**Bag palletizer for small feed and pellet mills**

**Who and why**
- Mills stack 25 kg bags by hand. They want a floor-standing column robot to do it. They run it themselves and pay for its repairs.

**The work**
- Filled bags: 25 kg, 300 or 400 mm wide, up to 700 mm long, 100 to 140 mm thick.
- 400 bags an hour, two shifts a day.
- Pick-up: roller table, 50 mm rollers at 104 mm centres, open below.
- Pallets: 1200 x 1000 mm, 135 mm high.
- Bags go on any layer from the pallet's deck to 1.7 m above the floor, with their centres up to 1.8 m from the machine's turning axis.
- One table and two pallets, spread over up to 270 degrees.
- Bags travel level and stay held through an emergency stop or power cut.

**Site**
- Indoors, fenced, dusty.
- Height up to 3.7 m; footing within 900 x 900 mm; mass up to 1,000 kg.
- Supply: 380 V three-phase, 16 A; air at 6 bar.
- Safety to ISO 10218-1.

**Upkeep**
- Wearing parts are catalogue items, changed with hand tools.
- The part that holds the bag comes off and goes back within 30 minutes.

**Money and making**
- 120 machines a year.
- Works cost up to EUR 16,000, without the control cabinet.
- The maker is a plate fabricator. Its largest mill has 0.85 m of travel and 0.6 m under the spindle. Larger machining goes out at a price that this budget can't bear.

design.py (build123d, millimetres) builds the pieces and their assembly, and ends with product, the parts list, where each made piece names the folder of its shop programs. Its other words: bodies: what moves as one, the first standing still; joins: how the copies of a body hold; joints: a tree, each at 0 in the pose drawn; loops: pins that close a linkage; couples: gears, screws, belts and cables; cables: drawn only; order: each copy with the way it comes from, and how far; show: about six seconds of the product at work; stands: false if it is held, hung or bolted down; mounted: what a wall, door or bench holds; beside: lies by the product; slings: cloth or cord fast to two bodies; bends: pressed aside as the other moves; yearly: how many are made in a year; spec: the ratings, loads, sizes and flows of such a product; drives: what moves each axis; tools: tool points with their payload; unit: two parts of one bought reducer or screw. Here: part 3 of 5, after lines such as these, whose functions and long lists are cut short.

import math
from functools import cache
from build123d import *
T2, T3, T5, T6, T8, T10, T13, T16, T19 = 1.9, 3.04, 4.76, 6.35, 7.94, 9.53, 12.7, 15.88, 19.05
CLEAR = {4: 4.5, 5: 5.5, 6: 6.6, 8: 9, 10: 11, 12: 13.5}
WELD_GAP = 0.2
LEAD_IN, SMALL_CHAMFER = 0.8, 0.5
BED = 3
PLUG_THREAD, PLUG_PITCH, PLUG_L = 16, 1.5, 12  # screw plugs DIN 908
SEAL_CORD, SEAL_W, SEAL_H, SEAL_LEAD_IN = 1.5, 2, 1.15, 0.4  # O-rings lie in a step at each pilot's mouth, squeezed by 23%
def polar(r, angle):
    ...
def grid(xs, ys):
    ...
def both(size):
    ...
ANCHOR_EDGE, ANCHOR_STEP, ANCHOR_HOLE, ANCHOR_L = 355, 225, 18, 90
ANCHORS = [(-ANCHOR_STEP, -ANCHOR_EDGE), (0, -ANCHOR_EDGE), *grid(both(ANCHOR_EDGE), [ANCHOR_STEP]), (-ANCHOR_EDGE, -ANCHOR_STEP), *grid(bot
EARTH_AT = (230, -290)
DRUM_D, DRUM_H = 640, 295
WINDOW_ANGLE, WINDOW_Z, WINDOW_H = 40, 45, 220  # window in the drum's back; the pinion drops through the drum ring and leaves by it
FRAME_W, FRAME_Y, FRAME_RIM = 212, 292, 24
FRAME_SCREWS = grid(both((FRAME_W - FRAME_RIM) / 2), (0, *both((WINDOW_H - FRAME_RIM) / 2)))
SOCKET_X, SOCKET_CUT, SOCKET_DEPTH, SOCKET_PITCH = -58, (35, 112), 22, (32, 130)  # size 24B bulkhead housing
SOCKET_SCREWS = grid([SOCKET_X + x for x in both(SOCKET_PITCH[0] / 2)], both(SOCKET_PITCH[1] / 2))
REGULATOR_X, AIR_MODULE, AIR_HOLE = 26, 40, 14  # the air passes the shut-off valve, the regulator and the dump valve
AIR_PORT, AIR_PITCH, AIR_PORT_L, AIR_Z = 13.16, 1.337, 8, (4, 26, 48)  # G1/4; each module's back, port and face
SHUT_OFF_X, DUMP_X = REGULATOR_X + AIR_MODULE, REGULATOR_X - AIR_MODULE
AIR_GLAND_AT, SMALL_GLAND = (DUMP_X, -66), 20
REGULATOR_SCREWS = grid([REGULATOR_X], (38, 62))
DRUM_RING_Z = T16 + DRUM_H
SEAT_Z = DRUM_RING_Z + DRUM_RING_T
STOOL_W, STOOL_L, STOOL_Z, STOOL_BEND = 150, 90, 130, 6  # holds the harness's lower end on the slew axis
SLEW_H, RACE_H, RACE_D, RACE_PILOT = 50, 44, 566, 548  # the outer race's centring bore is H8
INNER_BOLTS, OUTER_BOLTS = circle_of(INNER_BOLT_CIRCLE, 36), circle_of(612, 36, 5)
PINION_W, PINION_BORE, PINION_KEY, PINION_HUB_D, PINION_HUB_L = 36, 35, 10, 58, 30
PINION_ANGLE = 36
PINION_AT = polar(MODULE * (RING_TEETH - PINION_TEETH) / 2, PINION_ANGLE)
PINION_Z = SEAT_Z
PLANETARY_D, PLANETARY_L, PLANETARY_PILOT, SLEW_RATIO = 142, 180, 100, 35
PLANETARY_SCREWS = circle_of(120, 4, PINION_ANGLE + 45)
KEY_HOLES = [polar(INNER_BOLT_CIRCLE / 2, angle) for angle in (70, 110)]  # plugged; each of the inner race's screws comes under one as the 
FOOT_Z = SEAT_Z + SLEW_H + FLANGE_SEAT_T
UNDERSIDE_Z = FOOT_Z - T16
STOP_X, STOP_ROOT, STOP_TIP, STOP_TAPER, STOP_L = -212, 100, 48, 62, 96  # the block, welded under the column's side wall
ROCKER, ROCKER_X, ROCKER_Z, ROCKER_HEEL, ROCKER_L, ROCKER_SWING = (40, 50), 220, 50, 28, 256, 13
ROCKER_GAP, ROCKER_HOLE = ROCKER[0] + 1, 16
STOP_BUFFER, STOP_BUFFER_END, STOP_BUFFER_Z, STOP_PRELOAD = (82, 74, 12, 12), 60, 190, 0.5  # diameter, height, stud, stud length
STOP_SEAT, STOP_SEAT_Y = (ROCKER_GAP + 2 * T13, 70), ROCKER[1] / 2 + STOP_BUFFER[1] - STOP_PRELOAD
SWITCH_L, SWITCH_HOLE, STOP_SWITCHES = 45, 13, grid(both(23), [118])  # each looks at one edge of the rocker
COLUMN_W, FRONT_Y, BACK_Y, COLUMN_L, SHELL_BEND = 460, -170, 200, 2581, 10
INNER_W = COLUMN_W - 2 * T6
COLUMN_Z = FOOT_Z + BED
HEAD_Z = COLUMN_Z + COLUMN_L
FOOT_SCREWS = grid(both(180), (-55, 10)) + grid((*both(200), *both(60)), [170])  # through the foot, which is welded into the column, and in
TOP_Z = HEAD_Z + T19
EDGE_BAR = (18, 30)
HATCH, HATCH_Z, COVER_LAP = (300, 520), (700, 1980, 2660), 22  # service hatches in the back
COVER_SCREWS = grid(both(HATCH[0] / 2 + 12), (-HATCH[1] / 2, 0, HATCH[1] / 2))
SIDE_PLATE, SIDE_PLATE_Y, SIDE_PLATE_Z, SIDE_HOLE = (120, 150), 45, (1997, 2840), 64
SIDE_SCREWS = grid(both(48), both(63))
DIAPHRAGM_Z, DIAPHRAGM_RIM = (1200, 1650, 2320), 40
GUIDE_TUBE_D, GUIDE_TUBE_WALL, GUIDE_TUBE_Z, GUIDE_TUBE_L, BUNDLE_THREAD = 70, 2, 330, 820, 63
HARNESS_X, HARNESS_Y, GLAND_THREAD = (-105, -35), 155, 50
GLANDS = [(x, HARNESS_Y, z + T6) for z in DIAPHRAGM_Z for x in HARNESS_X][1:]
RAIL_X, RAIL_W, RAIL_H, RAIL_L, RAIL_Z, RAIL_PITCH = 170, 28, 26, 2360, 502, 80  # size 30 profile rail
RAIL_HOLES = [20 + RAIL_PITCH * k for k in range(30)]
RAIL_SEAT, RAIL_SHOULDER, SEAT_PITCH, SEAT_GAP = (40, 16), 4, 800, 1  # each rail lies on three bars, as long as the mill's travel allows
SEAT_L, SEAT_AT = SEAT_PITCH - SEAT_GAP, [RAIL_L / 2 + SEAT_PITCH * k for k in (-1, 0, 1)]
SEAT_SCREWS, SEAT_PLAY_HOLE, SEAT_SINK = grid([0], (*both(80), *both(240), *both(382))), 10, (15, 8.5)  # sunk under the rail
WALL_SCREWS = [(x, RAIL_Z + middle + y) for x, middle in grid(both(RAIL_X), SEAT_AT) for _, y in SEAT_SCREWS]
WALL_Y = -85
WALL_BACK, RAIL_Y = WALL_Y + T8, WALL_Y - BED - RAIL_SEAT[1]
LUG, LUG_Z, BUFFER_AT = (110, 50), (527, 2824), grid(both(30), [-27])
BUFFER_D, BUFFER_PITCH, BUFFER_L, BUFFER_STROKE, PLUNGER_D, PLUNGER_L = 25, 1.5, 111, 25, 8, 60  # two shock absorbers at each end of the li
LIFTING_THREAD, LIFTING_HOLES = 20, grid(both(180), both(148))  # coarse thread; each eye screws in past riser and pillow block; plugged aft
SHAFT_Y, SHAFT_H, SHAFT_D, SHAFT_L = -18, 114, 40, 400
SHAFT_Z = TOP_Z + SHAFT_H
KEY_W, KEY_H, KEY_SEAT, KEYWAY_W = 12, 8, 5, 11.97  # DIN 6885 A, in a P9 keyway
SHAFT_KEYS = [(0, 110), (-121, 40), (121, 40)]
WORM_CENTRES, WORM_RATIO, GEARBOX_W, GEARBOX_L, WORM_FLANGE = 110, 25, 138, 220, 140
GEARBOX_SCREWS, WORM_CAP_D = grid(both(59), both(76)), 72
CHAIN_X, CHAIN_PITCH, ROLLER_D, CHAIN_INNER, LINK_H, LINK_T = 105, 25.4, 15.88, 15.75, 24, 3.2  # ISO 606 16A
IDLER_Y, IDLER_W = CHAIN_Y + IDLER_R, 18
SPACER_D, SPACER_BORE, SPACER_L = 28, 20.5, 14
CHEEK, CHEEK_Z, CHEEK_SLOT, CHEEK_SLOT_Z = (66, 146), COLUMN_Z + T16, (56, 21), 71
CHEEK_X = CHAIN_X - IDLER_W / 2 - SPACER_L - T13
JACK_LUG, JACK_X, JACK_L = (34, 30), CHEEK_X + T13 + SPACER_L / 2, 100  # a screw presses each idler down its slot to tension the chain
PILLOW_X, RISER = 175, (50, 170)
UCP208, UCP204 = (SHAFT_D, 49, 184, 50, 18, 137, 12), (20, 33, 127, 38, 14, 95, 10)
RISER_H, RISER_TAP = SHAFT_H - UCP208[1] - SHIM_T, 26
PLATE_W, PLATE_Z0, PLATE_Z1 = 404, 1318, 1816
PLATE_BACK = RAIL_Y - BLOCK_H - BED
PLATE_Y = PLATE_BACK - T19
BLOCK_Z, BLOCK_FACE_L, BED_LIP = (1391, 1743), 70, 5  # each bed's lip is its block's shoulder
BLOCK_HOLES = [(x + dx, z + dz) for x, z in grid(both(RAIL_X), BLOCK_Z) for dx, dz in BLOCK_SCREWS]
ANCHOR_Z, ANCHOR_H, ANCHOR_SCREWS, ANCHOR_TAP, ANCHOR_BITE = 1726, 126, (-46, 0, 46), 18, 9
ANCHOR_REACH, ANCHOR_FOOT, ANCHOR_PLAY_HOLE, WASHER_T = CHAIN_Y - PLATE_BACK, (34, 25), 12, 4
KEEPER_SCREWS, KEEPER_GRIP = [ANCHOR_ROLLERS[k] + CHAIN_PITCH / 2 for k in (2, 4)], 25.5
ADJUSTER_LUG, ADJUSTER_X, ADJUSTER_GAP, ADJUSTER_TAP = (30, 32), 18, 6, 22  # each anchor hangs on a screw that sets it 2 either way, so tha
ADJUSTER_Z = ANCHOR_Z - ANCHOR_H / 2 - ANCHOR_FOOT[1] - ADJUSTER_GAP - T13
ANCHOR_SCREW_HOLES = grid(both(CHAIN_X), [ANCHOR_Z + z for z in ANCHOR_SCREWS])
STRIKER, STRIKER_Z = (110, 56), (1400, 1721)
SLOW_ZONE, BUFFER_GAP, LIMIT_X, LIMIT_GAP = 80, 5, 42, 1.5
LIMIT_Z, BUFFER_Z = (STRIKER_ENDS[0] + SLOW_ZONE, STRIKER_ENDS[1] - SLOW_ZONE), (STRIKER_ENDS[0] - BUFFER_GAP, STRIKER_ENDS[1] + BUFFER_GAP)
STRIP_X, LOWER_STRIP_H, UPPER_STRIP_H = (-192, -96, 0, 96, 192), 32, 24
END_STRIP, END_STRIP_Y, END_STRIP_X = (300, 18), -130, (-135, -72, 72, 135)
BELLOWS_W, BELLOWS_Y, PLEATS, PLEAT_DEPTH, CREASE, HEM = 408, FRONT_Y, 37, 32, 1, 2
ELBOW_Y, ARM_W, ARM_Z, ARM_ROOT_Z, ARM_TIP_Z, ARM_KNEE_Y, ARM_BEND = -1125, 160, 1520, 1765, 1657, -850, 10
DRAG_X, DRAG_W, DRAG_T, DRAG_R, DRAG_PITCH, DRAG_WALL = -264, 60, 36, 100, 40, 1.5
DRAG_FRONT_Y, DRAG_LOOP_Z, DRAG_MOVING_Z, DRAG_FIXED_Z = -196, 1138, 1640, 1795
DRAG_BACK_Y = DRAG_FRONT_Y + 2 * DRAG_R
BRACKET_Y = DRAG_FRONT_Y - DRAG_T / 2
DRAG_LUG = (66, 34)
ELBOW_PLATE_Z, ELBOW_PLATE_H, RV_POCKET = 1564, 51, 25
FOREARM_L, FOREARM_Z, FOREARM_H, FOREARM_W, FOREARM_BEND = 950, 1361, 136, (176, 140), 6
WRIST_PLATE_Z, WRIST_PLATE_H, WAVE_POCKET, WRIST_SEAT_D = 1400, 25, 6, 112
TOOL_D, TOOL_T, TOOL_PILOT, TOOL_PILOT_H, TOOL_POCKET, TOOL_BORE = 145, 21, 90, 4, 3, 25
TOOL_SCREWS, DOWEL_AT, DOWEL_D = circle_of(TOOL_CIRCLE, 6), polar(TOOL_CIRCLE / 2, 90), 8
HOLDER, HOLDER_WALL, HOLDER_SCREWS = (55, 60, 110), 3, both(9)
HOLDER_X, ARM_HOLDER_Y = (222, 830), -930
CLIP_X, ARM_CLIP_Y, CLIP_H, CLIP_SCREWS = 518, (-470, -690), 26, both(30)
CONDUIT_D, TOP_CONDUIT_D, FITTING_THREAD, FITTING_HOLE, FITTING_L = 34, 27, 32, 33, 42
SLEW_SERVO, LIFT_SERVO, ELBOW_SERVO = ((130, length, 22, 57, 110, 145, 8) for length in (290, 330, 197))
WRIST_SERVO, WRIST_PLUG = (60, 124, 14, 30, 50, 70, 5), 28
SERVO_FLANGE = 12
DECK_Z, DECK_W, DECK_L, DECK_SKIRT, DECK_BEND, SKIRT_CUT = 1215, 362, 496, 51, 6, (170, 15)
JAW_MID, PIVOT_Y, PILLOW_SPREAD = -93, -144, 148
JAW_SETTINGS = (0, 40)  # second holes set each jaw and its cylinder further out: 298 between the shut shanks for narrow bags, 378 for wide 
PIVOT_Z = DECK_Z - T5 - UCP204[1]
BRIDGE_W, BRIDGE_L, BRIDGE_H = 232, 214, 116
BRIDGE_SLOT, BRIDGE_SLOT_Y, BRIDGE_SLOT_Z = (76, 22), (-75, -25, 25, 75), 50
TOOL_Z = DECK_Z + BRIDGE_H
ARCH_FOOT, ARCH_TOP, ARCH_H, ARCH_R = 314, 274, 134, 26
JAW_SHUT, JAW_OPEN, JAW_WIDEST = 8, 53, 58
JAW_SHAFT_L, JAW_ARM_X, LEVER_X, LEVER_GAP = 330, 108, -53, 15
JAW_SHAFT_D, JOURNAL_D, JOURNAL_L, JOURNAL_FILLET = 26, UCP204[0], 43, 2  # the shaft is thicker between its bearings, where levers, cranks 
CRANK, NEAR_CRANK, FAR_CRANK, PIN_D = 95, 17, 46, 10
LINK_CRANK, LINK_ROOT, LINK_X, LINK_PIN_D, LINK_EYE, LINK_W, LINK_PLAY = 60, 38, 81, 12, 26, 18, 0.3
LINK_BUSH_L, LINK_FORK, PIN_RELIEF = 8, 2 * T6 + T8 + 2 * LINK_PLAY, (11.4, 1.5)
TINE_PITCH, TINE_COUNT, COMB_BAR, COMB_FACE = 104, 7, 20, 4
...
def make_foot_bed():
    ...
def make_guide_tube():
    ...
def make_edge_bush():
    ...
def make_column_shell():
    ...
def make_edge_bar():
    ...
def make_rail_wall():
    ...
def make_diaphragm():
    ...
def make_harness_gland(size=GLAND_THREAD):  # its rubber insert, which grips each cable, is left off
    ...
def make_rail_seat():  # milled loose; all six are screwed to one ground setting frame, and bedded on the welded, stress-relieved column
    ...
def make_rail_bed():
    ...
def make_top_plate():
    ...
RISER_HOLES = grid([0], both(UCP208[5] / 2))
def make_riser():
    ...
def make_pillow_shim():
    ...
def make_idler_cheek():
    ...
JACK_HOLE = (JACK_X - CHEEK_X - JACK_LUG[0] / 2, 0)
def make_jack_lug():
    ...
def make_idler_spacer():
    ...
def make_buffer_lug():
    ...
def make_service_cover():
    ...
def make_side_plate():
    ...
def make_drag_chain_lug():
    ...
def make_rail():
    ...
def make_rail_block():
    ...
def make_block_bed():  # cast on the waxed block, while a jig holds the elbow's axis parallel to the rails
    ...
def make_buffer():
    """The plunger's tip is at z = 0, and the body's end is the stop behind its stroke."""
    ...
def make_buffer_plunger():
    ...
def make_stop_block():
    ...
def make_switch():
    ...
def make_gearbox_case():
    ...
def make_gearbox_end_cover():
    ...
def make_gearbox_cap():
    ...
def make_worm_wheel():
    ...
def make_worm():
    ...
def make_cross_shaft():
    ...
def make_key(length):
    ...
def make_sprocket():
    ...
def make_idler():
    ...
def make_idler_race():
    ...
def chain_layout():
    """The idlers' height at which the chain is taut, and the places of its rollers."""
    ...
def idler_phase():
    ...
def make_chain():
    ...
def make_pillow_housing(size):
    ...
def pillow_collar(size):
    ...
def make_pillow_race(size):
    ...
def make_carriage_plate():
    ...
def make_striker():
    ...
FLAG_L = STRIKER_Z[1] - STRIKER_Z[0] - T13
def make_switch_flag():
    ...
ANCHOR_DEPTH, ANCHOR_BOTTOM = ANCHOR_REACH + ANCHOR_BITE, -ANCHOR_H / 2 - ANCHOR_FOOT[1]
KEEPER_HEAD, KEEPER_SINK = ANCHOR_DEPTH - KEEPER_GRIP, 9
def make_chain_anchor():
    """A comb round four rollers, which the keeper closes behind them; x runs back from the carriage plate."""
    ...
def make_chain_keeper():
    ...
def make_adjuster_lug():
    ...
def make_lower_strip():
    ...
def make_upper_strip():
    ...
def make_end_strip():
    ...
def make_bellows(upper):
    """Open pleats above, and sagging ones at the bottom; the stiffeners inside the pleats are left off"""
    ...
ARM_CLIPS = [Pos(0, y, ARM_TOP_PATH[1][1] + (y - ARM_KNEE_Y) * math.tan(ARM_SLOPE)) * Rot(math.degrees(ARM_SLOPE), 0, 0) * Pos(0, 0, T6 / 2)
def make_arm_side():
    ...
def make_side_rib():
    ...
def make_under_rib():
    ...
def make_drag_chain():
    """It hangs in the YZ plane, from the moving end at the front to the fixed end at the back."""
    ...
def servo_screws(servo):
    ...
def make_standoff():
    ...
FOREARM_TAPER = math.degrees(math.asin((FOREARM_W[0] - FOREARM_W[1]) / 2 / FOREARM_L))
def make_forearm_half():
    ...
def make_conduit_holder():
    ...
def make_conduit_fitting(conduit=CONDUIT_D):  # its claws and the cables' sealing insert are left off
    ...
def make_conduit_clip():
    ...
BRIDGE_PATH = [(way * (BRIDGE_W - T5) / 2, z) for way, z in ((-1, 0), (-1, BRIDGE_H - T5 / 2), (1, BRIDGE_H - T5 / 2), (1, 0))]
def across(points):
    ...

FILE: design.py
def make_bridge():
    with BuildPart() as part:
        extrude(bent_section(BRIDGE_PATH, T5, DECK_BEND), BRIDGE_L / 2, both=True)
        with BuildSketch(Plane.XZ):
            with Locations(*grid(BRIDGE_SLOT_Y, [BRIDGE_SLOT_Z])):
                RectangleRounded(*BRIDGE_SLOT[::-1], 7)
        extrude(amount=BRIDGE_W, both=True, mode=CUT)
        bore(TOOL_PILOT, BRIDGE_H - T5, BRIDGE_H)
        bore(8, BRIDGE_H - T5, BRIDGE_H, across(TOOL_SCREWS))  # the screws stay in it as studs
        bore(DOWEL_D + 0.3, BRIDGE_H - T5, BRIDGE_H, across([DOWEL_AT]))
        bore(CLEAR[5], BRIDGE_H - T5, BRIDGE_H, across([(x, TUBE_CLAMP_Y) for x, _ in TUBE_CLAMP_SCREWS]))
    return part.part


def make_tube_clamp():
    width, depth, height = TUBE_CLAMP
    with BuildPart() as part:
        block(both(width / 2), both(depth / 2), (-height, 0))
        barrel_y(TUBE_D + 0.2, *both(depth / 2), grid(TUBE_LANES, [-TUBE_DROP]), CUT)
        bore(5, -TUBE_CLAMP_TAP, 0, TUBE_CLAMP_SCREWS)
    return part.part


def make_arch():
    x, z = BRIDGE_W / 2 - T5, BRIDGE_H - T5
    with BuildPart() as part:
        extrude(outline((x, 0), (ARCH_FOOT / 2, 0), (ARCH_TOP / 2, ARCH_H, ARCH_R), (-ARCH_TOP / 2, ARCH_H, ARCH_R), (-ARCH_FOOT / 2, 0), (-x, 0), (-x, z, DECK_BEND), (x, z, DECK_BEND)), T6)
    return part.part


def make_valve_bracket():
    return flat_plate(VALVE_BRACKET, T5, 5, 4, grid(VALVE_SCREWS, [0]))


def make_jaw_shaft():
    r, j, end, c = JAW_SHAFT_D / 2, JOURNAL_D / 2, JAW_SHAFT_L / 2, LEAD_IN
    shoulder = end - JOURNAL_L
    half = [(end, 0), (end, j - c), (end - c, j), (shoulder, j, JOURNAL_FILLET), (shoulder, r - SMALL_CHAMFER), (shoulder - SMALL_CHAMFER, r)]
    with BuildPart() as part:
        revolve(outline(*half, *[(-x, *rest) for x, *rest in reversed(half)]), Axis.X)
    return part.part


def lever_pin_at(crank):
    return polar(CRANK, 90 + crank)


def jaw_plate(t, crank=None):
    """An arm from the shaft down to both strips; with a crank it is a lever. Its x points toward the bag."""
    upper, lower, half = COMB_FACE - T5, COMB_FACE - LOW_BAR_T - T5, JAW_STRIP[1] / 2
    with BuildPart() as part:
        with BuildSketch():
            add(outline((18, -5), (upper, TOP_BAR_Z + half + 6), (upper, TOP_BAR_Z - half), (lower, LOW_BAR_Z + half), (lower, LOW_BAR_Z - half), (-34, LOW_BAR_Z - half, 12), (-36, TOP_BAR_Z - 20), (-18, 5)))
            Circle(19)
            if crank is not None:
                with Locations(Rot(0, 0, 90 + crank)):
                    add(outline((0, -18), (CRANK, -13), (CRANK, 13), (0, 18)))
                with Locations(lever_pin_at(crank)):
                    Circle(13)
                    Circle(PIN_D / 2, mode=CUT)
            Circle(JAW_SHAFT_D / 2 + 0.1, mode=CUT)
        extrude(amount=t)
    return part.part


def make_jaw_arm():
    return jaw_plate(T6)


def make_near_lever():
    return jaw_plate(T6, NEAR_CRANK)


def make_far_lever():
    return jaw_plate(T6, FAR_CRANK)


def make_jaw_strip():
    return flat_plate(JAW_STRIP, T5, 4, CLEAR[6], grid(JAW_STRIP_SCREWS, [0]))


def comb_bar(t):
    with BuildPart() as part:
        block(both(COMB_L / 2), both(COMB_BAR / 2), (-t, 0))
        bore(6, -t, 0, grid(JAW_STRIP_SCREWS, [0]))
    return part.part


def make_top_bar():
    with BuildPart() as part:
        add(comb_bar(COMB_BAR))
        barrel_y(CLEAR[5], *both(COMB_BAR / 2), grid(TINE_X, [-COMB_BAR / 2]), CUT)
    return part.part


def make_low_bar():
    return comb_bar(LOW_BAR_T)


SHANK_TOP = TOP_BAR_Z - COMB_BAR / 2
SHANK_Y = COMB_FACE + COMB_BAR / 2


def make_shank():
    with BuildPart() as part:
        block(both(COMB_BAR / 2), both(COMB_BAR / 2), (-SHANK_L, 0))
        barrel_x(5, -COMB_BAR / 2, COMB_BAR / 2, grid([0], [z - SHANK_TOP for z in TINE_SCREWS]), CUT)
        blind_tapped(5, SHANK_TAP, [Location()])
    return part.part


def make_tine():
    with BuildPart() as part:
        with BuildSketch():
            add(outline((24, -172), (-7, -172, 4), (-11, -243, 17), (177, -216, 4), (176, -205, 4), (24, -212, 5)))
            holes(CLEAR[5], grid([SHANK_Y], TINE_SCREWS))
        extrude(amount=T13)
    return part.part


PIN_GRIP, PIN_GROOVE, LINK_GRIP = LEVER_GAP + 2 * T6 + 0.3, (8, 1.1), LINK_FORK + 0.3
LEVER_PIN, LINK_PIN = (PIN_D - 0.05, PIN_GRIP, (16, 4), PIN_GROOVE, 3), (LINK_PIN_D - 0.03, LINK_GRIP, (16, 3), PIN_GROOVE, 2)


def make_lever_pin():
    return headed_pin(*LEVER_PIN)


def make_link_pin():
    with BuildPart() as part:
        add(headed_pin(*LINK_PIN))
        add(tube(LINK_PIN_D, *PIN_RELIEF), mode=CUT)  # the grinding wheel's run-out
    return part.part

def make_link_crank():
    with BuildPart() as part:
        with BuildSketch():
            Circle(LINK_ROOT / 2)
            add(outline((0, -LINK_ROOT / 2), (LINK_CRANK, -LINK_EYE / 2), (LINK_CRANK, LINK_EYE / 2), (0, LINK_ROOT / 2)))
            with Locations((LINK_CRANK, 0)):
                Circle(LINK_EYE / 2)
                Circle(LINK_PIN_D / 2, mode=CUT)
            Circle(JAW_SHAFT_D / 2 + 0.1, mode=CUT)
        extrude(amount=T6)
    return part.part


LINK_HOLES = grid((0, LINK_L, round(math.dist(*link_pins(JAW_SHUT, JAW_SETTINGS[1])), 1)), [0])  # the last eye is for the wide setting


def make_jaw_link():
    with BuildPart() as part:
        with BuildSketch():
            Rectangle(LINK_HOLES[-1][0], LINK_W, align=(Align.MIN, Align.CENTER))
            with Locations(*LINK_HOLES):
                Circle(LINK_EYE / 2)
            holes(BUSH_D, LINK_HOLES)
        extrude(amount=T8)
    return part.part


def make_link_bush():
    return tube(BUSH_D + 0.05, LINK_PIN_D + 0.02, LINK_BUSH_L)


def make_trunnion_block():
    half = TRUNNION_BLOCK_W / 2
    with BuildPart() as part:
        with BuildSketch():
            add(outline((-half, -TRUNNION_H), (half, -TRUNNION_H), (half, half, 12), (-half, half, 12)))
            Circle(BUSH_D / 2, mode=CUT)
        extrude(amount=T13)
        blind_tapped(6, BLOCK_TAP, [facing_front(x, -TRUNNION_H, T13 / 2) for x in TRUNNION_SCREWS])
    return part.part


def make_trunnion_bush():
    return tube(BUSH_D + 0.05, TRUNNION_D + 0.05, 12)


CYLINDER_PORTS = (CYLINDER_TAIL - 12, CYLINDER_TAIL - CYLINDER_L + 12)


def make_jaw_cylinder():
    front, half, (neck, lip, groove, depth) = CYLINDER_TAIL - CYLINDER_L, CYLINDER_W / 2, REED_SLOT
    with BuildPart() as part:
        with BuildSketch(Plane.XZ.offset(-CYLINDER_TAIL)):
            RectangleRounded(CYLINDER_W, CYLINDER_W, 7)
        extrude(amount=CYLINDER_L)
        barrel_x(TRUNNION_D, -TRUNNION_X - 6, TRUNNION_X + 6)
        barrel_x(20, T13 / 2 - TRUNNION_X + 0.1, TRUNNION_X - T13 / 2 - 0.1)
        disc(13, half, half + 15, grid([0], CYLINDER_PORTS))  # flow controls
        barrel_y(CYLINDER_BORE + 0.05, front + 10, 3, mode=CUT)
        barrel_y(16.05, front, 0, mode=CUT)
        for width, zs in ((neck, (half - lip, half)), (groove, (half - lip - depth, half - lip))):
            block([REED_X + x for x in both(width / 2)], (front, CYLINDER_TAIL), zs, CUT)
        for y in (front, CYLINDER_TAIL - 4):
            barrel_y(9, y, y + 4, grid(both(23), both(23)), CUT)
    return part.part


def make_jaw_rod():
    with BuildPart() as part:
        barrel_y(16, 11, PIN_REACH)
        barrel_y(CYLINDER_BORE, PIN_REACH - 17, PIN_REACH + 1)
        block(both(8), (0, 20), both(8), CUT)
        block(both(7), (0, 21), both(7))
        barrel_x(26, -7, 7)
        barrel_x(PIN_D + 0.03, -7, 7, mode=CUT)
    return part.part


def make_reed_switch():
    return flat_plate((7, 24), 5, 1, 3.2, [REED_SCREW])


def make_slot_nut():
    return flat_plate(SLOT_NUT[:2], SLOT_NUT[2], 0, 3, [(0, 0)])


GUIDE_SCREW_Z = DECK_Z + GUIDE_SCREW_AT[1] - GUIDE_Z


def make_guide_cylinder():
    width, depth, height = GUIDE
    with BuildPart() as part:
        with BuildSketch():
            RectangleRounded(width, depth, 2)
        extrude(amount=height)
        for x in (-24, -8, 8, 24):
            block((x - 1.5, x + 1.5), (-depth / 2, 2 - depth / 2), (height - 16, height), CUT)
        bore(12.05, 0, height, grid(GUIDE_RODS, [0]))
        bore(20.05, GUIDE_CAP, GUIDE_CAP + GUIDE_STROKE + GUIDE_PISTON)
        bore(10.05, 0, GUIDE_CAP)
        barrel_x(3, width / 2 - 6, width / 2, [(0, GUIDE_REED_Z - REED_SCREW[1])], CUT)
        barrel_y(5, -depth / 2, 10 - depth / 2, grid(GUIDE_SCREWS, [GUIDE_SCREW_Z]), CUT)
        barrel_y(9, -depth / 2, 6 - depth / 2, grid(GUIDE_SCREWS, [GUIDE_SCREW_Z + 14, GUIDE_SCREW_Z + 28]), CUT)
        disc(12, height, height + 12, grid(both(9), [11]))  # flow controls
    return part.part


def make_guide_rods():
    low = PAD_Z - GUIDE_Z
    with BuildPart() as part:
        block(both(GUIDE[0] / 2 - 2), both(15), (low, -2))
        disc(12, -2, GUIDE[2] + 28, grid(GUIDE_RODS, [0]))
        disc(10, -2, GUIDE_CAP + GUIDE_STROKE + 1)
        disc(20, GUIDE_CAP + GUIDE_STROKE + 0.5, GUIDE_CAP + GUIDE_STROKE + GUIDE_PISTON - 0.5)
        bore(5, low, -2, grid(PAD_SCREWS, [0]))
    return part.part


GUIDE_BRACKET_PATH = [(-GUIDE_BRACKET[1], T5 / 2), (-T5 / 2, T5 / 2), (-T5 / 2, GUIDE_BRACKET[2])]


def make_guide_bracket():
    with BuildPart() as part:
        extrude(bent_section(GUIDE_BRACKET_PATH, T5, GUIDE_BRACKET_BEND), GUIDE_BRACKET[0] / 2, both=True)
        bore(CLEAR[5], 0, T5, grid(GUIDE_SCREWS, [-GUIDE_SCREW_AT[0]]))
        barrel_y(CLEAR[5], -T5, 0, grid(GUIDE_SCREWS, [GUIDE_SCREW_AT[1]]), CUT)
    return part.part


PAD_PATH = [(-PAD_W / 2 - PAD_LIP, PAD_LIP - T3 / 2), (-PAD_W / 2, -T3 / 2), (PAD_W / 2, -T3 / 2), (PAD_W / 2 + PAD_LIP, PAD_LIP - T3 / 2)]
PAD_HOLES = [(GUIDE_AT[0] + x, GUIDE_AT[1] - JAW_MID) for x in PAD_SCREWS]


def pad_notch():
    with BuildSketch(mode=Mode.PRIVATE) as sketch:
        with Locations(PAD_NOTCH_AT):
            RectangleRounded(*PAD_NOTCH, 6)
    return sketch.sketch


def make_hold_down_plate():
    with BuildPart() as part:
        extrude(bent_section(PAD_PATH, T3, PAD_BEND), PAD_L / 2, both=True)
        bore(CLEAR[5], -T3, 0, PAD_HOLES)
        extrude(pad_notch(), 2 * PAD_LIP, both=True, mode=CUT)
    return part.part


def make_hold_down_pad():
    return flat_plate(FACING, FACING_T)


def make_junction_box():
    width, height, depth = BOX
    with BuildPart() as part:
        with BuildSketch():
            RectangleRounded(width, height, 4)
        extrude(amount=depth)
        block(both(width / 2 - BOX_WALL), both(height / 2 - BOX_WALL), (BOX_WALL, depth), CUT)
        disc(9, BOX_WALL, depth, LID_SCREWS)
        disc(8, BOX_WALL, BOARD_Z, BOARD_SCREWS)
        bore(2.3, depth - 14, depth, LID_SCREWS)
        bore(2.3, 1.5, BOARD_Z, BOARD_SCREWS)
        bore(CLEAR[4], 0, BOX_WALL, BOX_SCREWS)
        barrel_y(20, height / 2 - BOX_WALL, height / 2, [BOX_GLAND_AT], CUT)
    return part.part


def make_junction_lid():
    width, height, _ = BOX
    with BuildPart() as part:
        with BuildSketch():
            RectangleRounded(width, height, 4)
        extrude(amount=BOX_LID)
        block(both(width / 2 - BOX_WALL), both(height / 2 - BOX_WALL), (0, BOX_LID - BOX_WALL), CUT)
        disc(9, 0, BOX_LID, LID_SCREWS)
        bore(3.2, 0, BOX_LID, LID_SCREWS)
        bore(6.4, 4, BOX_LID, LID_SCREWS)
        bore(FITTING_HOLE, 0, BOX_LID)
    return part.part


def make_box_gland():  # its rubber insert is left off
    with BuildPart() as part:
        turned((7.5, -4), (10, -4), (10, 0), (13, 0), (13, 4), (11, 5), (11, 7), (13, 8), (13, 17), (9.5, 24), (7.5, 24))
    return part.part


def make_gripper_board():
    return flat_plate(BOARD, BOARD_T, BOARD_R, BOARD_HOLE, BOARD_SCREWS)


def make_valve_block():
    with BuildPart() as part:
        block((0, 80), (-18, 30), (0, 44))
        block((-96, 0), (-18, -4), (0, 44))
        barrel_x(13, -108, -96, [VALVE_INLET])
        barrel_y(13, 30, 44, [(y, x) for x, y in VALVE_PORTS], Mode.ADD)  # push-in fittings
        bore(CLEAR[4], 0, 44, grid(VALVE_SCREWS, [0]))
    return part.part


def make_twin_coil():
    with BuildPart() as part:
        block((-90, 0), (-4, 26), both(10.5))
        for x in COIL_PLUGS:
            block((x - 9, x + 9), (26, 42), both(10))
    return part.part


def make_supply_socket():
    with BuildPart() as part:
        add(flat_plate((44, 140), 5, 3, CLEAR[4], [(x - SOCKET_X, z) for x, z in SOCKET_SCREWS]))
        block(both(21), both(59), (5, 29))
        extrude(outline(*[(x, y, 4) for x, y in ((-17, -55), (17, -55), (17, 55), (-17, 55))]), SOCKET_DEPTH, dir=(0, 0, -1))
        block(both(17), both(55), (14, 29), CUT)
    return part.part


def air_module():
    block(both(AIR_MODULE / 2), both(AIR_MODULE / 2), AIR_Z[::2])


def air_port(x0, x1, mode=Mode.ADD):
    barrel_x(AIR_PORT, x0, x1, [(0, AIR_Z[1])], mode)


def make_regulator():
    with BuildPart() as part:
        add(flat_plate((40, 140), 4, 3, CLEAR[5], grid([0], [z for _, z in REGULATOR_SCREWS])))
        air_module()
        barrel_y(34, -90, -20, [(0, 28)])
        barrel_y(26, 20, 30, [(0, 30)])
        disc(36, 48, 62)  # gauge
        air_port(*both(AIR_MODULE / 2), CUT)
    return part.part


def make_shut_off_valve():
    with BuildPart() as part:
        air_module()
        disc(30, 48, 56)
        block(both(5), both(18), (56, 70))  # knob
        barrel_x(7, -5, 5, [(9, 63)], CUT)  # for a padlock
        barrel_y(16, -38, -20, [(0, 26)])  # inlet
        barrel_y(14, 20, 42, [(0, 26)])  # silencer
        air_port(-AIR_MODULE / 2 - AIR_PORT_L, 0)
    return part.part


def make_dump_valve():
    with BuildPart() as part:
        air_module()
        block(both(14), (20, 62), (10, 42))  # coil and plug
        barrel_y(16, -44, -20, [(0, 30)])  # silencer
        disc(12, -20, 4)  # outlet
        air_port(0, AIR_MODULE / 2 + AIR_PORT_L)
        bore(AIR_PORT, AIR_Z[1], AIR_Z[2])
    return part.part


def make_pressure_switch():
    with BuildPart() as part:
        block(both(15), both(15), (AIR_Z[2], 76))
        disc(AIR_PORT, AIR_Z[2] - AIR_PORT_L, AIR_Z[2])
    return part.part


def make_pallet():
    length, width, height = PALLET
    with BuildPart() as part:
        with BuildSketch():
            RectangleRounded(length, width, 70)
        extrude(amount=height)
        chamfer(part.edges().group_by(Axis.Z)[-1], 8)
        for x in both(265):
            block((x - 160, x + 160), both(width), (25, 100), CUT)
        with BuildSketch(Plane.XY.offset(height)):
            with Locations(*grid((-365, 0, 365), [95 * k for k in range(-4, 5)])):
                SlotOverall(335, 30)
        extrude(amount=-22, mode=CUT)
        for x, y in grid(both(length / 2), [110 * k for k in range(-3, 4)]):
            block((x - 6, x + 6), (y - 50, y + 50), (16, height - 30), CUT)
    return part.part


# Standard parts
def hexagon(across_flats, z0, z1, mode=Mode.ADD):
    with BuildSketch(Plane.XY.offset(z0), mode=Mode.PRIVATE) as sketch:
        RegularPolygon(across_flats / 2, 6, major_radius=False)
    extrude(sketch.sketch, z1 - z0, mode=mode)


@cache
def cap_screw(d, length):
    head, key = {3: (5.5, 2.5), 4: (7, 3), 5: (8.5, 4), 6: (10, 5), 8: (13, 6), 10: (16, 8), 12: (18, 10)}[d]
    with BuildPart() as part:
        turned((0, -length), (d / 2, -length), (d / 2, 0), (head / 2, 0), (head / 2, 0.9 * d), (head / 2 - 0.1 * d, d), (0, d))
        hexagon(key, 0.45 * d, d, CUT)
    return part.part


@cache
def button_screw(length):
    with BuildPart() as part:
        turned((0, -length), (2.5, -length), (2.5, 0), (4.75, 0), (4.75, 0.4), (4.1, 1.3), (1.9, 2.75), (0, 2.75))
        hexagon(3, 0.8, 2.75, CUT)
    return part.part


@cache
def hex_bolt(d, length):
    flats, height = {10: (16, 6.4), 12: (18, 7.5), 20: (30, 12.5)}[d]
    with BuildPart() as part:
        hexagon(flats, 0, height)
        disc(d, -length, 0)
    return part.part


@cache
def nut(d, flats, height):
    with BuildPart() as part:
        hexagon(flats, 0, height)
        bore(d, 0, height)
    return part.part


@cache
def rod(d, length, key=0):
    with BuildPart() as part:
        disc(d, -length, 0)
        if key:
            hexagon(key, -key, 0, CUT)
    return part.part


@cache
def tapping_screw(length):
    with BuildPart() as part:
        turned((0, -length), (0.3, -length), (1.45, 2.3 - length), (1.45, 0), (2.75, 0), (2.75, 1.3), (1.8, 2.4), (0, 2.4))
    return part.part


def dowel(d, length):
    with BuildPart() as part:
        disc(d, 0, length)
        chamfer(part.edges().filter_by(GeomType.CIRCLE), 0.1 * d)
    return part.part


def e_clip(groove=8, d=16, t=1):
    with BuildPart() as part:
        add(tube(d, groove, t))
        block((0, d), both(0.425 * groove), (0, t), CUT)
    return part.part


def o_ring(bore_d):
    with BuildPart() as part:
        Torus((bore_d + SEAL_CORD) / 2, SEAL_CORD / 2)
    return part.part


@cache
def screw_plug(d=PLUG_THREAD):
    with BuildPart() as part:
        disc(d, -PLUG_L, 0)
        disc(d + 5, 0, 3)
        hexagon(d / 2, -4.5, 3, CUT)
    return part.part


@cache
def grease_nipple():
    with BuildPart() as part:
        hexagon(7, 0, 3)
        turned((0, -5.5), (3, -5.5), (3, 3), (2.2, 4), (2.2, 6), (3.2, 7.5), (3.2, 8.5), (2, 10), (0, 10))
    return part.part


def at(frame, points, z, shape, turn=Location()):
    """Copies of a shape at points of a frame."""
    return [frame * Pos(x, y, z) * turn * shape for x, y in points]


WORLD = Location()
SOCKET_PLACE = BASE * facing_back(0, FRAME_Y + T19, T16 + WINDOW_Z + WINDOW_H / 2 - WELD_GAP / 2)
STOP_PLACE = facing_right(STOP_X - T19 / 2, 0, UNDERSIDE_Z)
ROCKER_PLACE, CRADLE_FACE = Pos(ROCKER_X, 0, ROCKER_Z), ROCKER_X - STOP_SEAT[0] / 2
STOP_SEATS = [facing_back(ROCKER_X, -STOP_SEAT_Y, STOP_BUFFER_Z), facing_front(ROCKER_X, STOP_SEAT_Y, STOP_BUFFER_Z)]
STOOL = BASE * Rot(0, 0, 90)
BUNDLE_GLANDS = [(STOOL * Pos(0, 0, STOOL_Z), T5), (Pos(0, 0, DIAPHRAGM_Z[0] + T6), T6)]
AIR_GLAND = SOCKET_PLACE * Pos(*AIR_GLAND_AT, T6)
DUMP_VALVE = SOCKET_PLACE * Pos(DUMP_X, 0, T6)
PLANETARY = Pos(*PINION_AT, FOOT_Z)
SLEW_MOTOR = PLANETARY * Pos(0, 0, PLANETARY_L) * Rot(0, 0, 90)
GEARBOX = Pos(0, SHAFT_Y, SHAFT_Z)
LIFT_MOTOR = GEARBOX * facing_back(0, WORM_FLANGE, WORM_CENTRES) * Rot(0, 0, 180)
ELBOW = Pos(0, ELBOW_Y, ELBOW_PLATE_Z)
ELBOW_MOTOR = ELBOW * Pos(0, 0, ELBOW_PLATE_H)
WAVE = WRIST * Pos(0, 0, WRIST_PLATE_Z) * Rot(0, 0, 90)
WRIST_MOTOR = WAVE * Pos(0, 0, WRIST_PLATE_H)
HOLDERS = [Pos(0, ARM_HOLDER_Y, ARM_TIP_Z) * Rot(0, 0, 90), *[FOREARM * Pos(x, 0, FOREARM_Z + FOREARM_H) for x in HOLDER_X]]
CLIPS = [FOREARM * Pos(CLIP_X, 0, FOREARM_Z + FOREARM_H), *ARM_CLIPS]
SIDE_PLATES = [facing_left(-COLUMN_W / 2, SIDE_PLATE_Y, z) for z in SIDE_PLATE_Z]
FITTINGS = [SIDE_PLATES[0] * Pos(0, 0, T3), *[holder * Pos(0, 0, HOLDER[2]) for holder in HOLDERS], BOX_PLACE * Pos(0, 0, BOX[2] + BOX_LID)]
TOP_FITTING = SIDE_PLATES[1] * Pos(0, 0, T3)
PLUGS = sockets_of(SLEW_MOTOR, SLEW_SERVO) + sockets_of(LIFT_MOTOR, LIFT_SERVO) + sockets_of(ELBOW_MOTOR, ELBOW_SERVO)
WRIST_PLUGS = sockets_of(WRIST_MOTOR, WRIST_SERVO)
SWITCHES = [*[facing_left(CRADLE_FACE + T13, y, z) for y, z in STOP_SWITCHES], *[facing_back(LIMIT_X, PLATE_BACK + STRIKER[1] + LIMIT_GAP, z) for z in LIMIT_Z]]
BUFFERS = [Pos(x, WALL_Y + y, z) * turn for z, turn in zip(BUFFER_Z, (WORLD, FLIP)) for x, y in BUFFER_AT]
GUIDE_PLACE = GRIPPER * Pos(*GUIDE_AT, GUIDE_Z)
TUBE_CLAMP_PLACE = GRIPPER * Pos(0, TUBE_CLAMP_Y, TOOL_Z - T5)
REEDS = [*[cylinder * Pos(*place, CYLINDER_W / 2) for cylinder, place in zip(CYLINDERS, JAW_REEDS)], GUIDE_PLACE * facing_right(GUIDE[0] / 2, 0, GUIDE_REED_Z) * Rot(0, 0, 180)]
SHAFT_ENDS = [GEARBOX * Rot(0, 180, 0), GEARBOX]
LIFT_PILLOWS = [GEARBOX * Rot(0, 0, turn) * Pos(PILLOW_X, 0, 0) for turn in (180, 0)]
JAW_PILLOWS = [side * Pos(0, PIVOT_Y, PIVOT_Z) * Rot(0, 0, turn) * Pos(-PILLOW_SPREAD, 0, 0) * FLIP for side in SIDES for turn in (0, 180)]
LINK_ENDS = [SIDES[0] * facing_right(LINK_X, y, z) for y, z in LINK_PINS]
LINK = LINK_ENDS[0] * Pos(0, 0, T6 + LINK_PLAY) * Rot(0, 0, LINK_TILT)

if __name__ == "__main__":
    front, idler_z = facing_front(0, PLATE_Y, 0), chain_layout()[0]
    idlers = [Pos(x, IDLER_Y, idler_z) for x in both(CHAIN_X)]
    axles = [facing_left(0, IDLER_Y, idler_z), facing_right(0, IDLER_Y, idler_z)]
    rails = [facing_front(x, RAIL_Y, RAIL_Z) for x in both(RAIL_X)]
    covers = [facing_back(0, BACK_Y, z) for z in HATCH_Z]
    end_strips = [Pos(0, END_STRIP_Y, FOOT_Z + HEM), Pos(0, END_STRIP_Y, HEAD_Z - HEM) * FLIP]
    keyways = [GEARBOX * facing_front(x, KEY_SEAT - SHAFT_D / 2, 0) for x, _ in SHAFT_KEYS]
    pinion = Pos(*PINION_AT, PINION_Z) * Rot(0, 0, PINION_ANGLE)
    halves = [FOREARM * Pos(0, 0, FOREARM_Z + FOREARM_H / 2) * Rot(turn, 0, 0) * Rot(0, 0, FOREARM_TAPER) * Pos(0, -FOREARM_W[0] / 2, 0) for turn in (0, 180)]
    strips = [jaw * facing_front(0, y, z) for jaw in JAWS for y, z in ((COMB_FACE, TOP_BAR_Z), (COMB_FACE - LOW_BAR_T, LOW_BAR_Z))]
    tines = [jaw * facing_right(x - COMB_BAR / 2 - T13, 0, 0) for jaw in JAWS for x in TINE_X]
    trunnions = [side * facing_right(LEVER_X + x - T13 / 2, ty, TRUNNION_Z) for side, ty in zip(SIDES, TRUNNION_Y) for x in both(TRUNNION_X)]
    pins = [place * facing_right(-LEVER_GAP / 2 - T6, 0, 0) for place in RODS]
    guide_bracket = GRIPPER * Pos(GUIDE_AT[0], GUIDE_FACE_Y, DECK_Z)
    drag_ends = [facing_front(DRAG_X, BRACKET_Y, DRAG_MOVING_Z), facing_back(DRAG_X, DRAG_BACK_Y + DRAG_T / 2, DRAG_FIXED_Z)]
    jacks = [Rot(0, 0, turn) * Pos(JACK_X, way * IDLER_Y, 0) for turn, way in ((180, -1), (0, 1))]
    lever_x = (LEVER_X - LEVER_GAP / 2 - T6, LEVER_X + LEVER_GAP / 2)
    seats = [place * Pos(0, y, -RAIL_SEAT[1]) * Rot(0, 0, turn) for place, turn in zip(rails, (0, 180)) for y in SEAT_AT]
    (gusset, edge_bar, diaphragm, rail_seat, riser, cheek, spacer, lug, cover, side_plate, rail, rail_block, buffer, switch, sprocket, idler, idler_race, chain, striker, anchor, end_strip,
     arm_side, side_rib, under_rib, standoff, half, holder, fitting, plug, arch, jaw_shaft, jaw_arm, near_lever, far_lever, jaw_strip, top_bar, low_bar, shank, tine, pin, trunnion, bush,
     cylinder, jaw_rod, reed) = (make() for make in (
        make_gusset, make_edge_bar, make_diaphragm, make_rail_seat, make_riser, make_idler_cheek, make_idler_spacer, make_buffer_lug, make_service_cover, make_side_plate, make_rail,
        make_rail_block, make_buffer, make_switch, make_sprocket, make_idler, make_idler_race, make_chain, make_striker, make_chain_anchor, make_end_strip, make_arm_side, make_side_rib,
        make_under_rib, make_standoff, make_forearm_half, make_conduit_holder, make_conduit_fitting, make_motor_plug, make_arch, make_jaw_shaft, make_jaw_arm, make_near_lever,
        make_far_lever, make_jaw_strip, make_top_bar, make_low_bar, make_shank, make_tine, make_lever_pin, make_trunnion_block, make_trunnion_bush, make_jaw_cylinder, make_jaw_rod,
        make_reed_switch))
    lift_pillow, lift_race, jaw_pillow, jaw_race = (make(size) for size in (UCP208, UCP204) for make in (make_pillow_housing, make_pillow_race))
    short_key, clip, fitting_nut = make_key(SHAFT_KEYS[1][1]), e_clip(), nut(FITTING_THREAD, 39, 7)
    anchor_washer, idler_washer = tube(30, 17, 3), tube(37, 21, 3)
    gland, shim, wrist_plug = make_harness_gland(), make_pillow_shim(), make_wrist_plug()
    stop_cheek, stop_seat, stop_buffer, bundle_gland, edge_bush = make_stop_cheek(), make_stop_seat(), make_stop_buffer(), make_harness_gland(BUNDLE_THREAD), make_edge_bush()
    jack_lug, keeper, adjuster_lug, link_crank, link_pin = make_jack_lug(), make_chain_keeper(), make_adjuster_lug(), make_link_crank(), make_link_pin()
    box_gland, thick_washer, conduit_clip, twin_coil = make_box_gland(), tube(21, 8.4, WASHER_T), make_conduit_clip(), make_twin_coil()
    rail_bed, block_bed, plunger, link_bush, slot_nut = make_rail_bed(), make_block_bed(), make_buffer_plunger(), make_link_bush(), make_slot_nut()

    assembly = Compound(children=[
        make_bellows(False),  # Lower bellows-1
        make_bellows(True),  # Upper bellows-1

        Pos(DRAG_X, 0, 0) * make_drag_chain(),  # Drag chain-1
        BASE * make_floor_plate(),  # Floor plate-1
        BASE * Pos(0, 0, T16) * make_drum(),  # Drum-1
        *[BASE * Rot(0, 0, 45 + 90 * k) * facing_front(DRUM_D / 2, T13 / 2, T16) * gusset for k in range(4)],  # Gusset
        SOCKET_PLACE * Pos(0, 0, -T19) * make_window_frame(),  # Window frame-1
        SOCKET_PLACE * make_socket_plate(),  # Socket plate-1
        *at(SOCKET_PLACE, FRAME_SCREWS, T6, button_screw(16)),  # Socket plate screw
        BASE * Pos(0, 0, DRUM_RING_Z) * make_drum_ring(),  # Drum ring-1
        *[facing_right(x, 0, 0) * stop_cheek for x in (CRADLE_FACE, ROCKER_X + ROCKER_GAP / 2)],  # Stop cheek
        *[place * Pos(0, 0, -T13) * stop_seat for place in STOP_SEATS],  # Stop seat
        *[place * stop_buffer for place in STOP_SEATS],  # Stop buffer
        ROCKER_PLACE * make_stop_rocker(),  # Stop rocker-1
        facing_right(CRADLE_FACE, 0, ROCKER_Z) * make_rocker_pin(),  # Rocker pin-1
        facing_right(CRADLE_FACE + ROCKER_PIN[1] + 0.05, 0, ROCKER_Z) * Rot(0, 0, -90) * e_clip(12, 23, 1.3),  # Rocker clip-1
        STOOL * make_harness_stool(),  # Harness stool-1
        *[place * bundle_gland for place, _ in BUNDLE_GLANDS],  # Bundle gland
        *[place * Pos(0, 0, -wall) * FLIP * nut(BUNDLE_THREAD, 72, 8) for place, wall in BUNDLE_GLANDS],  # Bundle nut
        *at(BASE, ANCHORS, ANCHOR_L, rod(16, ANCHOR_L)),  # Anchor stud
        *at(BASE, ANCHORS, T16, anchor_washer),  # Anchor washer
        *at(BASE, ANCHORS, T16 + 3, nut(16, 24, 14.8)),  # Anchor nut
        *[BASE * Pos(*EARTH_AT, T16 + z) * tube(24, 13, 2.5) for z in (0, 2.5)],  # Earth washer
        BASE * Pos(*EARTH_AT, T16 + 5) * hex_bolt(12, 20),  # Earth bolt-1
        SOCKET_PLACE * Pos(SOCKET_X, 0, T6) * make_supply_socket(),  # Supply socket-1
        *at(SOCKET_PLACE, SOCKET_SCREWS, T6 + 5, cap_screw(4, 12)),  # Socket screw
        SOCKET_PLACE * Pos(REGULATOR_X, 0, T6) * make_regulator(),  # Filter regulator-1
        SOCKET_PLACE * Pos(SHUT_OFF_X, 0, T6) * make_shut_off_valve(),  # Shut-off valve-1
        DUMP_VALVE * make_dump_valve(),  # Dump valve-1
        DUMP_VALVE * make_pressure_switch(),  # Pressure switch-1
        *at(SOCKET_PLACE, REGULATOR_SCREWS, T6 + 4, cap_screw(5, 10)),  # Regulator screw
        Pos(0, 0, SEAT_Z) * Rot(0, 0, PINION_ANGLE) * make_slew_ring_inner(),  # Slewing ring inner race-1
        Pos(0, 0, SEAT_Z) * make_slew_ring_outer(),  # Slewing ring outer race-1
        *at(BASE, INNER_BOLTS, SEAT_Z + RACE_H - 13, cap_screw(12, 50)),  # Inner race screw
        Pos(0, 0, UNDERSIDE_Z) * make_column_flange(),  # Column flange-1
        Pos(0, 0, FOOT_Z) * make_foot_bed(),  # Foot bed-1
        Pos(0, 0, COLUMN_Z) * make_column_foot(),  # Column foot-1
        *at(WORLD, FOOT_SCREWS, COLUMN_Z + T16, cap_screw(12, 35)),  # Foot screw
        Pos(0, 0, GUIDE_TUBE_Z) * make_guide_tube(),  # Guide tube-1
        *[place * edge_bush for place in (Pos(0, 0, GUIDE_TUBE_Z) * FLIP, Pos(0, 0, GUIDE_TUBE_Z + GUIDE_TUBE_L))],  # Edge bush
        *at(WORLD, KEY_HOLES, FOOT_Z, screw_plug()),  # Screw plug
        *at(WORLD, LIFTING_HOLES, TOP_Z, screw_plug(LIFTING_THREAD)),  # Lifting plug
        *at(WORLD, OUTER_BOLTS, FOOT_Z, cap_screw(12, 35)),  # Flange screw
        Plane((0, BACK_Y, COLUMN_Z), (0, 0, 1), (0, -1, 0)).location * make_column_shell(),  # Column shell-1
        *at(WORLD, grid(both((INNER_W - EDGE_BAR[0]) / 2), [FRONT_Y + EDGE_BAR[1] / 2]), COLUMN_Z, edge_bar),  # Edge bar
        facing_front(0, WALL_BACK, COLUMN_Z) * make_rail_wall(),  # Rail wall-1
        *[Pos(0, 0, z) * diaphragm for z in DIAPHRAGM_Z],  # Diaphragm
        *[Pos(*place) * gland for place in GLANDS],  # Harness gland
        *[Pos(*place) * Pos(0, 0, -T6) * FLIP * nut(GLAND_THREAD, 58, 8) for place in GLANDS],  # Gland nut
        *[place * Pos(0, 0, -BED) * rail_bed for place in seats],  # Rail bed
        *[place * rail_seat for place in seats],  # Rail seat
        *at(facing_front(0, RAIL_Y, 0), WALL_SCREWS, -SEAT_SINK[1], cap_screw(8, 20)),  # Seat screw
        Pos(0, 0, HEAD_Z) * make_top_plate(),  # Top plate-1
        *at(WORLD, grid(both(PILLOW_X), [SHAFT_Y]), TOP_Z, riser),  # Riser
        *at(WORLD, grid(both(PILLOW_X), [SHAFT_Y]), TOP_Z + RISER_H, shim),  # Pillow shim
        *[facing_right(x, WALL_BACK, CHEEK_Z) * cheek for x in (-CHEEK_X - T13, CHEEK_X)],  # Idler cheek
        *[place * Pos(-JACK_HOLE[0], 0, CHEEK_Z + CHEEK[1]) * jack_lug for place in jacks],  # Jack lug
        *[place * Pos(0, 0, idler_z + SPACER_D / 2 + JACK_L) * hex_bolt(10, JACK_L) for place in jacks],  # Jack screw
        *[place * Pos(0, 0, CHEEK_Z + CHEEK[1] + T13) * nut(10, 16, 8.4) for place in jacks],  # Jack nut
        *[Pos(0, WALL_Y, z) * lug for z in LUG_Z],  # Buffer lug
        facing_front(-COLUMN_W / 2 - DRAG_LUG[0] / 2, DRAG_BACK_Y + DRAG_T / 2 + T8, DRAG_FIXED_Z) * make_drag_chain_lug(),  # Drag chain lug-1
        *[place * cover for place in covers],  # Service cover
        *[screw for place in covers for screw in at(place, COVER_SCREWS, T2, button_screw(8))],  # Cover screw
        *[place * side_plate for place in SIDE_PLATES],  # Side plate
        *[screw for place in SIDE_PLATES for screw in at(place, SIDE_SCREWS, T3, button_screw(10))],  # Side plate screw
        PLANETARY * make_planetary_case(),  # Slew reducer case-1
        PLANETARY * Rot(0, 0, PINION_ANGLE) * make_planetary_output(),  # Slew reducer output-1
        PLANETARY * Rot(0, 0, 90) * make_planetary_input(),  # Slew reducer sun-1
        *at(PLANETARY, PLANETARY_SCREWS, -T16, cap_screw(10, 35), FLIP),  # Slew reducer screw
        pinion * make_slew_pinion(),  # Slew pinion-1
        pinion * Pos(0, 0, -PINION_HUB_L - T6) * make_end_washer(),  # End washer-1
        pinion * Pos(0, 0, -PINION_HUB_L - T6) * FLIP * cap_screw(12, 30),  # Pinion screw-1
        SLEW_MOTOR * make_servo_housing(SLEW_SERVO),  # Slew motor housing-1
        SLEW_MOTOR * make_servo_stator(SLEW_SERVO),  # Slew motor stator-1
        SLEW_MOTOR * make_servo_rotor(SLEW_SERVO),  # Slew motor rotor-1
        SLEW_MOTOR * make_servo_encoder(SLEW_SERVO),  # Slew motor encoder-1
        SLEW_MOTOR * make_servo_brake(SLEW_SERVO),  # Slew motor brake-1
        *[screw for motor in (SLEW_MOTOR, LIFT_MOTOR, ELBOW_MOTOR) for screw in at(motor, servo_screws(SLEW_SERVO), SERVO_FLANGE, cap_screw(8, 25))],  # Motor screw
        *[place * plug for place in PLUGS],  # Motor plug
        STOP_PLACE * make_stop_block(),  # Stop block-1
        *[place * switch for place in SWITCHES[:2]],  # Proximity switch
        *[place * switch for place in SWITCHES[2:]],  # Lift switch
        *[facing_left(CRADLE_FACE, y, z) * nut(12, 18, 6) for y, z in STOP_SWITCHES],  # Switch nut
        *[facing_back(LIMIT_X, WALL_BACK, z) * nut(12, 18, 6) for z in LIMIT_Z],  # Switch nut
        *[facing_front(LIMIT_X, WALL_Y, z) * nut(12, 18, 6) for z in LIMIT_Z],  # Switch nut
        *[place * rail for place in rails],  # Rail
        *[screw for place in rails for screw in at(place, grid([0], RAIL_HOLES), RAIL_H - 12, cap_screw(8, 25))],  # Rail screw
        *[facing_front(x, RAIL_Y, z) * rail_block for x, z in grid(both(RAIL_X), BLOCK_Z)],  # Rail block
        *[facing_front(x, PLATE_BACK + BED, z) * Rot(0, 0, 0 if x > 0 else 180) * block_bed for x, z in grid(both(RAIL_X), BLOCK_Z)],  # Block bed
        *[place * buffer for place in BUFFERS],  # Buffer
        *[place * plunger for place in BUFFERS],  # Buffer plunger
        *[part for z, turn in ((LUG_Z[0] + T13, WORLD), (LUG_Z[1], FLIP)) for part in at(Pos(0, WALL_Y, 0), BUFFER_AT, z, nut(BUFFER_D, 30, 8), turn)],  # Buffer nut
        *[place * idler_race for place in idlers],  # Idler race
        *[place * Rot(idler_phase(), 0, 0) * idler for place in idlers],  # Idler
        *[place * Pos(0, 0, CHEEK_X + T13) * spacer for place in axles],  # Idler spacer
        *[place * Pos(0, 0, CHAIN_X + IDLER_W / 2) * hex_bolt(20, 70) for place in axles],  # Idler bolt
        *[place * Pos(0, 0, CHEEK_X) * FLIP * idler_washer for place in axles],  # Idler washer
        *[place * Pos(0, 0, CHEEK_X - 3) * FLIP * nut(20, 30, 18) for place in axles],  # Idler nut
        GEARBOX * make_gearbox_case(),  # Lift gearbox case-1
        GEARBOX * make_gearbox_end_cover(),  # Lift gearbox end cover-1
        GEARBOX * make_gearbox_cap(),  # Lift gearbox cap-1
        GEARBOX * make_worm_wheel(),  # Worm wheel-1
        LIFT_MOTOR * make_worm(),  # Worm-1
        *at(GEARBOX, GEARBOX_SCREWS, 16 - SHAFT_H, cap_screw(10, 35)),  # Gearbox screw
        GEARBOX * Rot(90, 0, 0) * make_cross_shaft(),  # Cross shaft-1
        keyways[0] * make_key(SHAFT_KEYS[0][1]),  # Gearbox key-1
        *[place * short_key for place in keyways[1:]],  # Sprocket key
        *[place * Pos(CHAIN_X, 0, 0) * sprocket for place in SHAFT_ENDS],  # Sprocket
        *[place * facing_back(CHAIN_X + 27, SHAFT_D / 2 + 12, 0) * rod(8, 12, 4) for place in SHAFT_ENDS],  # Sprocket set screw
        *[place * lift_pillow for place in LIFT_PILLOWS],  # Lift pillow block
        *[place * lift_race for place in LIFT_PILLOWS],  # Lift bearing race
        *[screw for place in LIFT_PILLOWS for screw in at(place, RISER_HOLES, UCP208[4] - UCP208[1], hex_bolt(12, 40))],  # Lift pillow bolt
        *[place * facing_back(pillow_collar(size), size[0] / 2 + 6, 0) * rod(6, 6, 3) for places, size in ((LIFT_PILLOWS, UCP208), (JAW_PILLOWS, UCP204)) for place in places],  # Race set screw
        LIFT_MOTOR * make_servo_housing(LIFT_SERVO),  # Lift motor housing-1
        LIFT_MOTOR * make_servo_stator(LIFT_SERVO),  # Lift motor stator-1
        LIFT_MOTOR * make_servo_rotor(LIFT_SERVO),  # Lift motor rotor-1
        LIFT_MOTOR * make_servo_encoder(LIFT_SERVO),  # Lift motor encoder-1
        LIFT_MOTOR * make_servo_brake(LIFT_SERVO),  # Lift motor brake-1
        *[facing_right(x, 0, 0) * chain for x in both(CHAIN_X)],  # Chain
        facing_back(0, PLATE_Y, 0) * make_carriage_plate(),  # Carriage plate-1
        *at(front, BLOCK_HOLES, 0, cap_screw(8, 30)),  # Block screw
        *[Pos(0, PLATE_BACK + STRIKER[1] / 2, z) * striker for z in STRIKER_Z],  # Striker
        facing_right(LIMIT_X - T16 / 2, PLATE_BACK + STRIKER[1] / 2, STRIKER_Z[1] - FLAG_L / 2) * make_switch_flag(),  # Switch flag-1
        *[facing_right(x - T13 / 2, PLATE_BACK, ANCHOR_Z) * anchor for x in both(CHAIN_X)],  # Chain anchor
        *at(front, ANCHOR_SCREW_HOLES, 0, thick_washer),  # Anchor screw washer
        *at(front, ANCHOR_SCREW_HOLES, WASHER_T, cap_screw(8, 35)),  # Anchor screw
        *[facing_back(x, PLATE_BACK + ANCHOR_DEPTH, ANCHOR_Z) * keeper for x in both(CHAIN_X)],  # Chain keeper
        *at(facing_front(0, PLATE_BACK + KEEPER_HEAD, ANCHOR_Z), grid(both(CHAIN_X), KEEPER_SCREWS), 0, cap_screw(5, 30)),  # Keeper screw
        *at(WORLD, grid(both(CHAIN_X), [PLATE_BACK + ADJUSTER_LUG[1] / 2]), ADJUSTER_Z, adjuster_lug),  # Adjuster lug
        *at(WORLD, grid(both(CHAIN_X), [PLATE_BACK + ADJUSTER_X]), ADJUSTER_Z, cap_screw(8, 35), FLIP),  # Adjuster screw
        front * Pos(0, PLATE_Z0 + LOWER_STRIP_H / 2, HEM) * make_lower_strip(),  # Lower strip-1
        front * Pos(0, PLATE_Z1 - UPPER_STRIP_H / 2, HEM) * make_upper_strip(),  # Upper strip-1
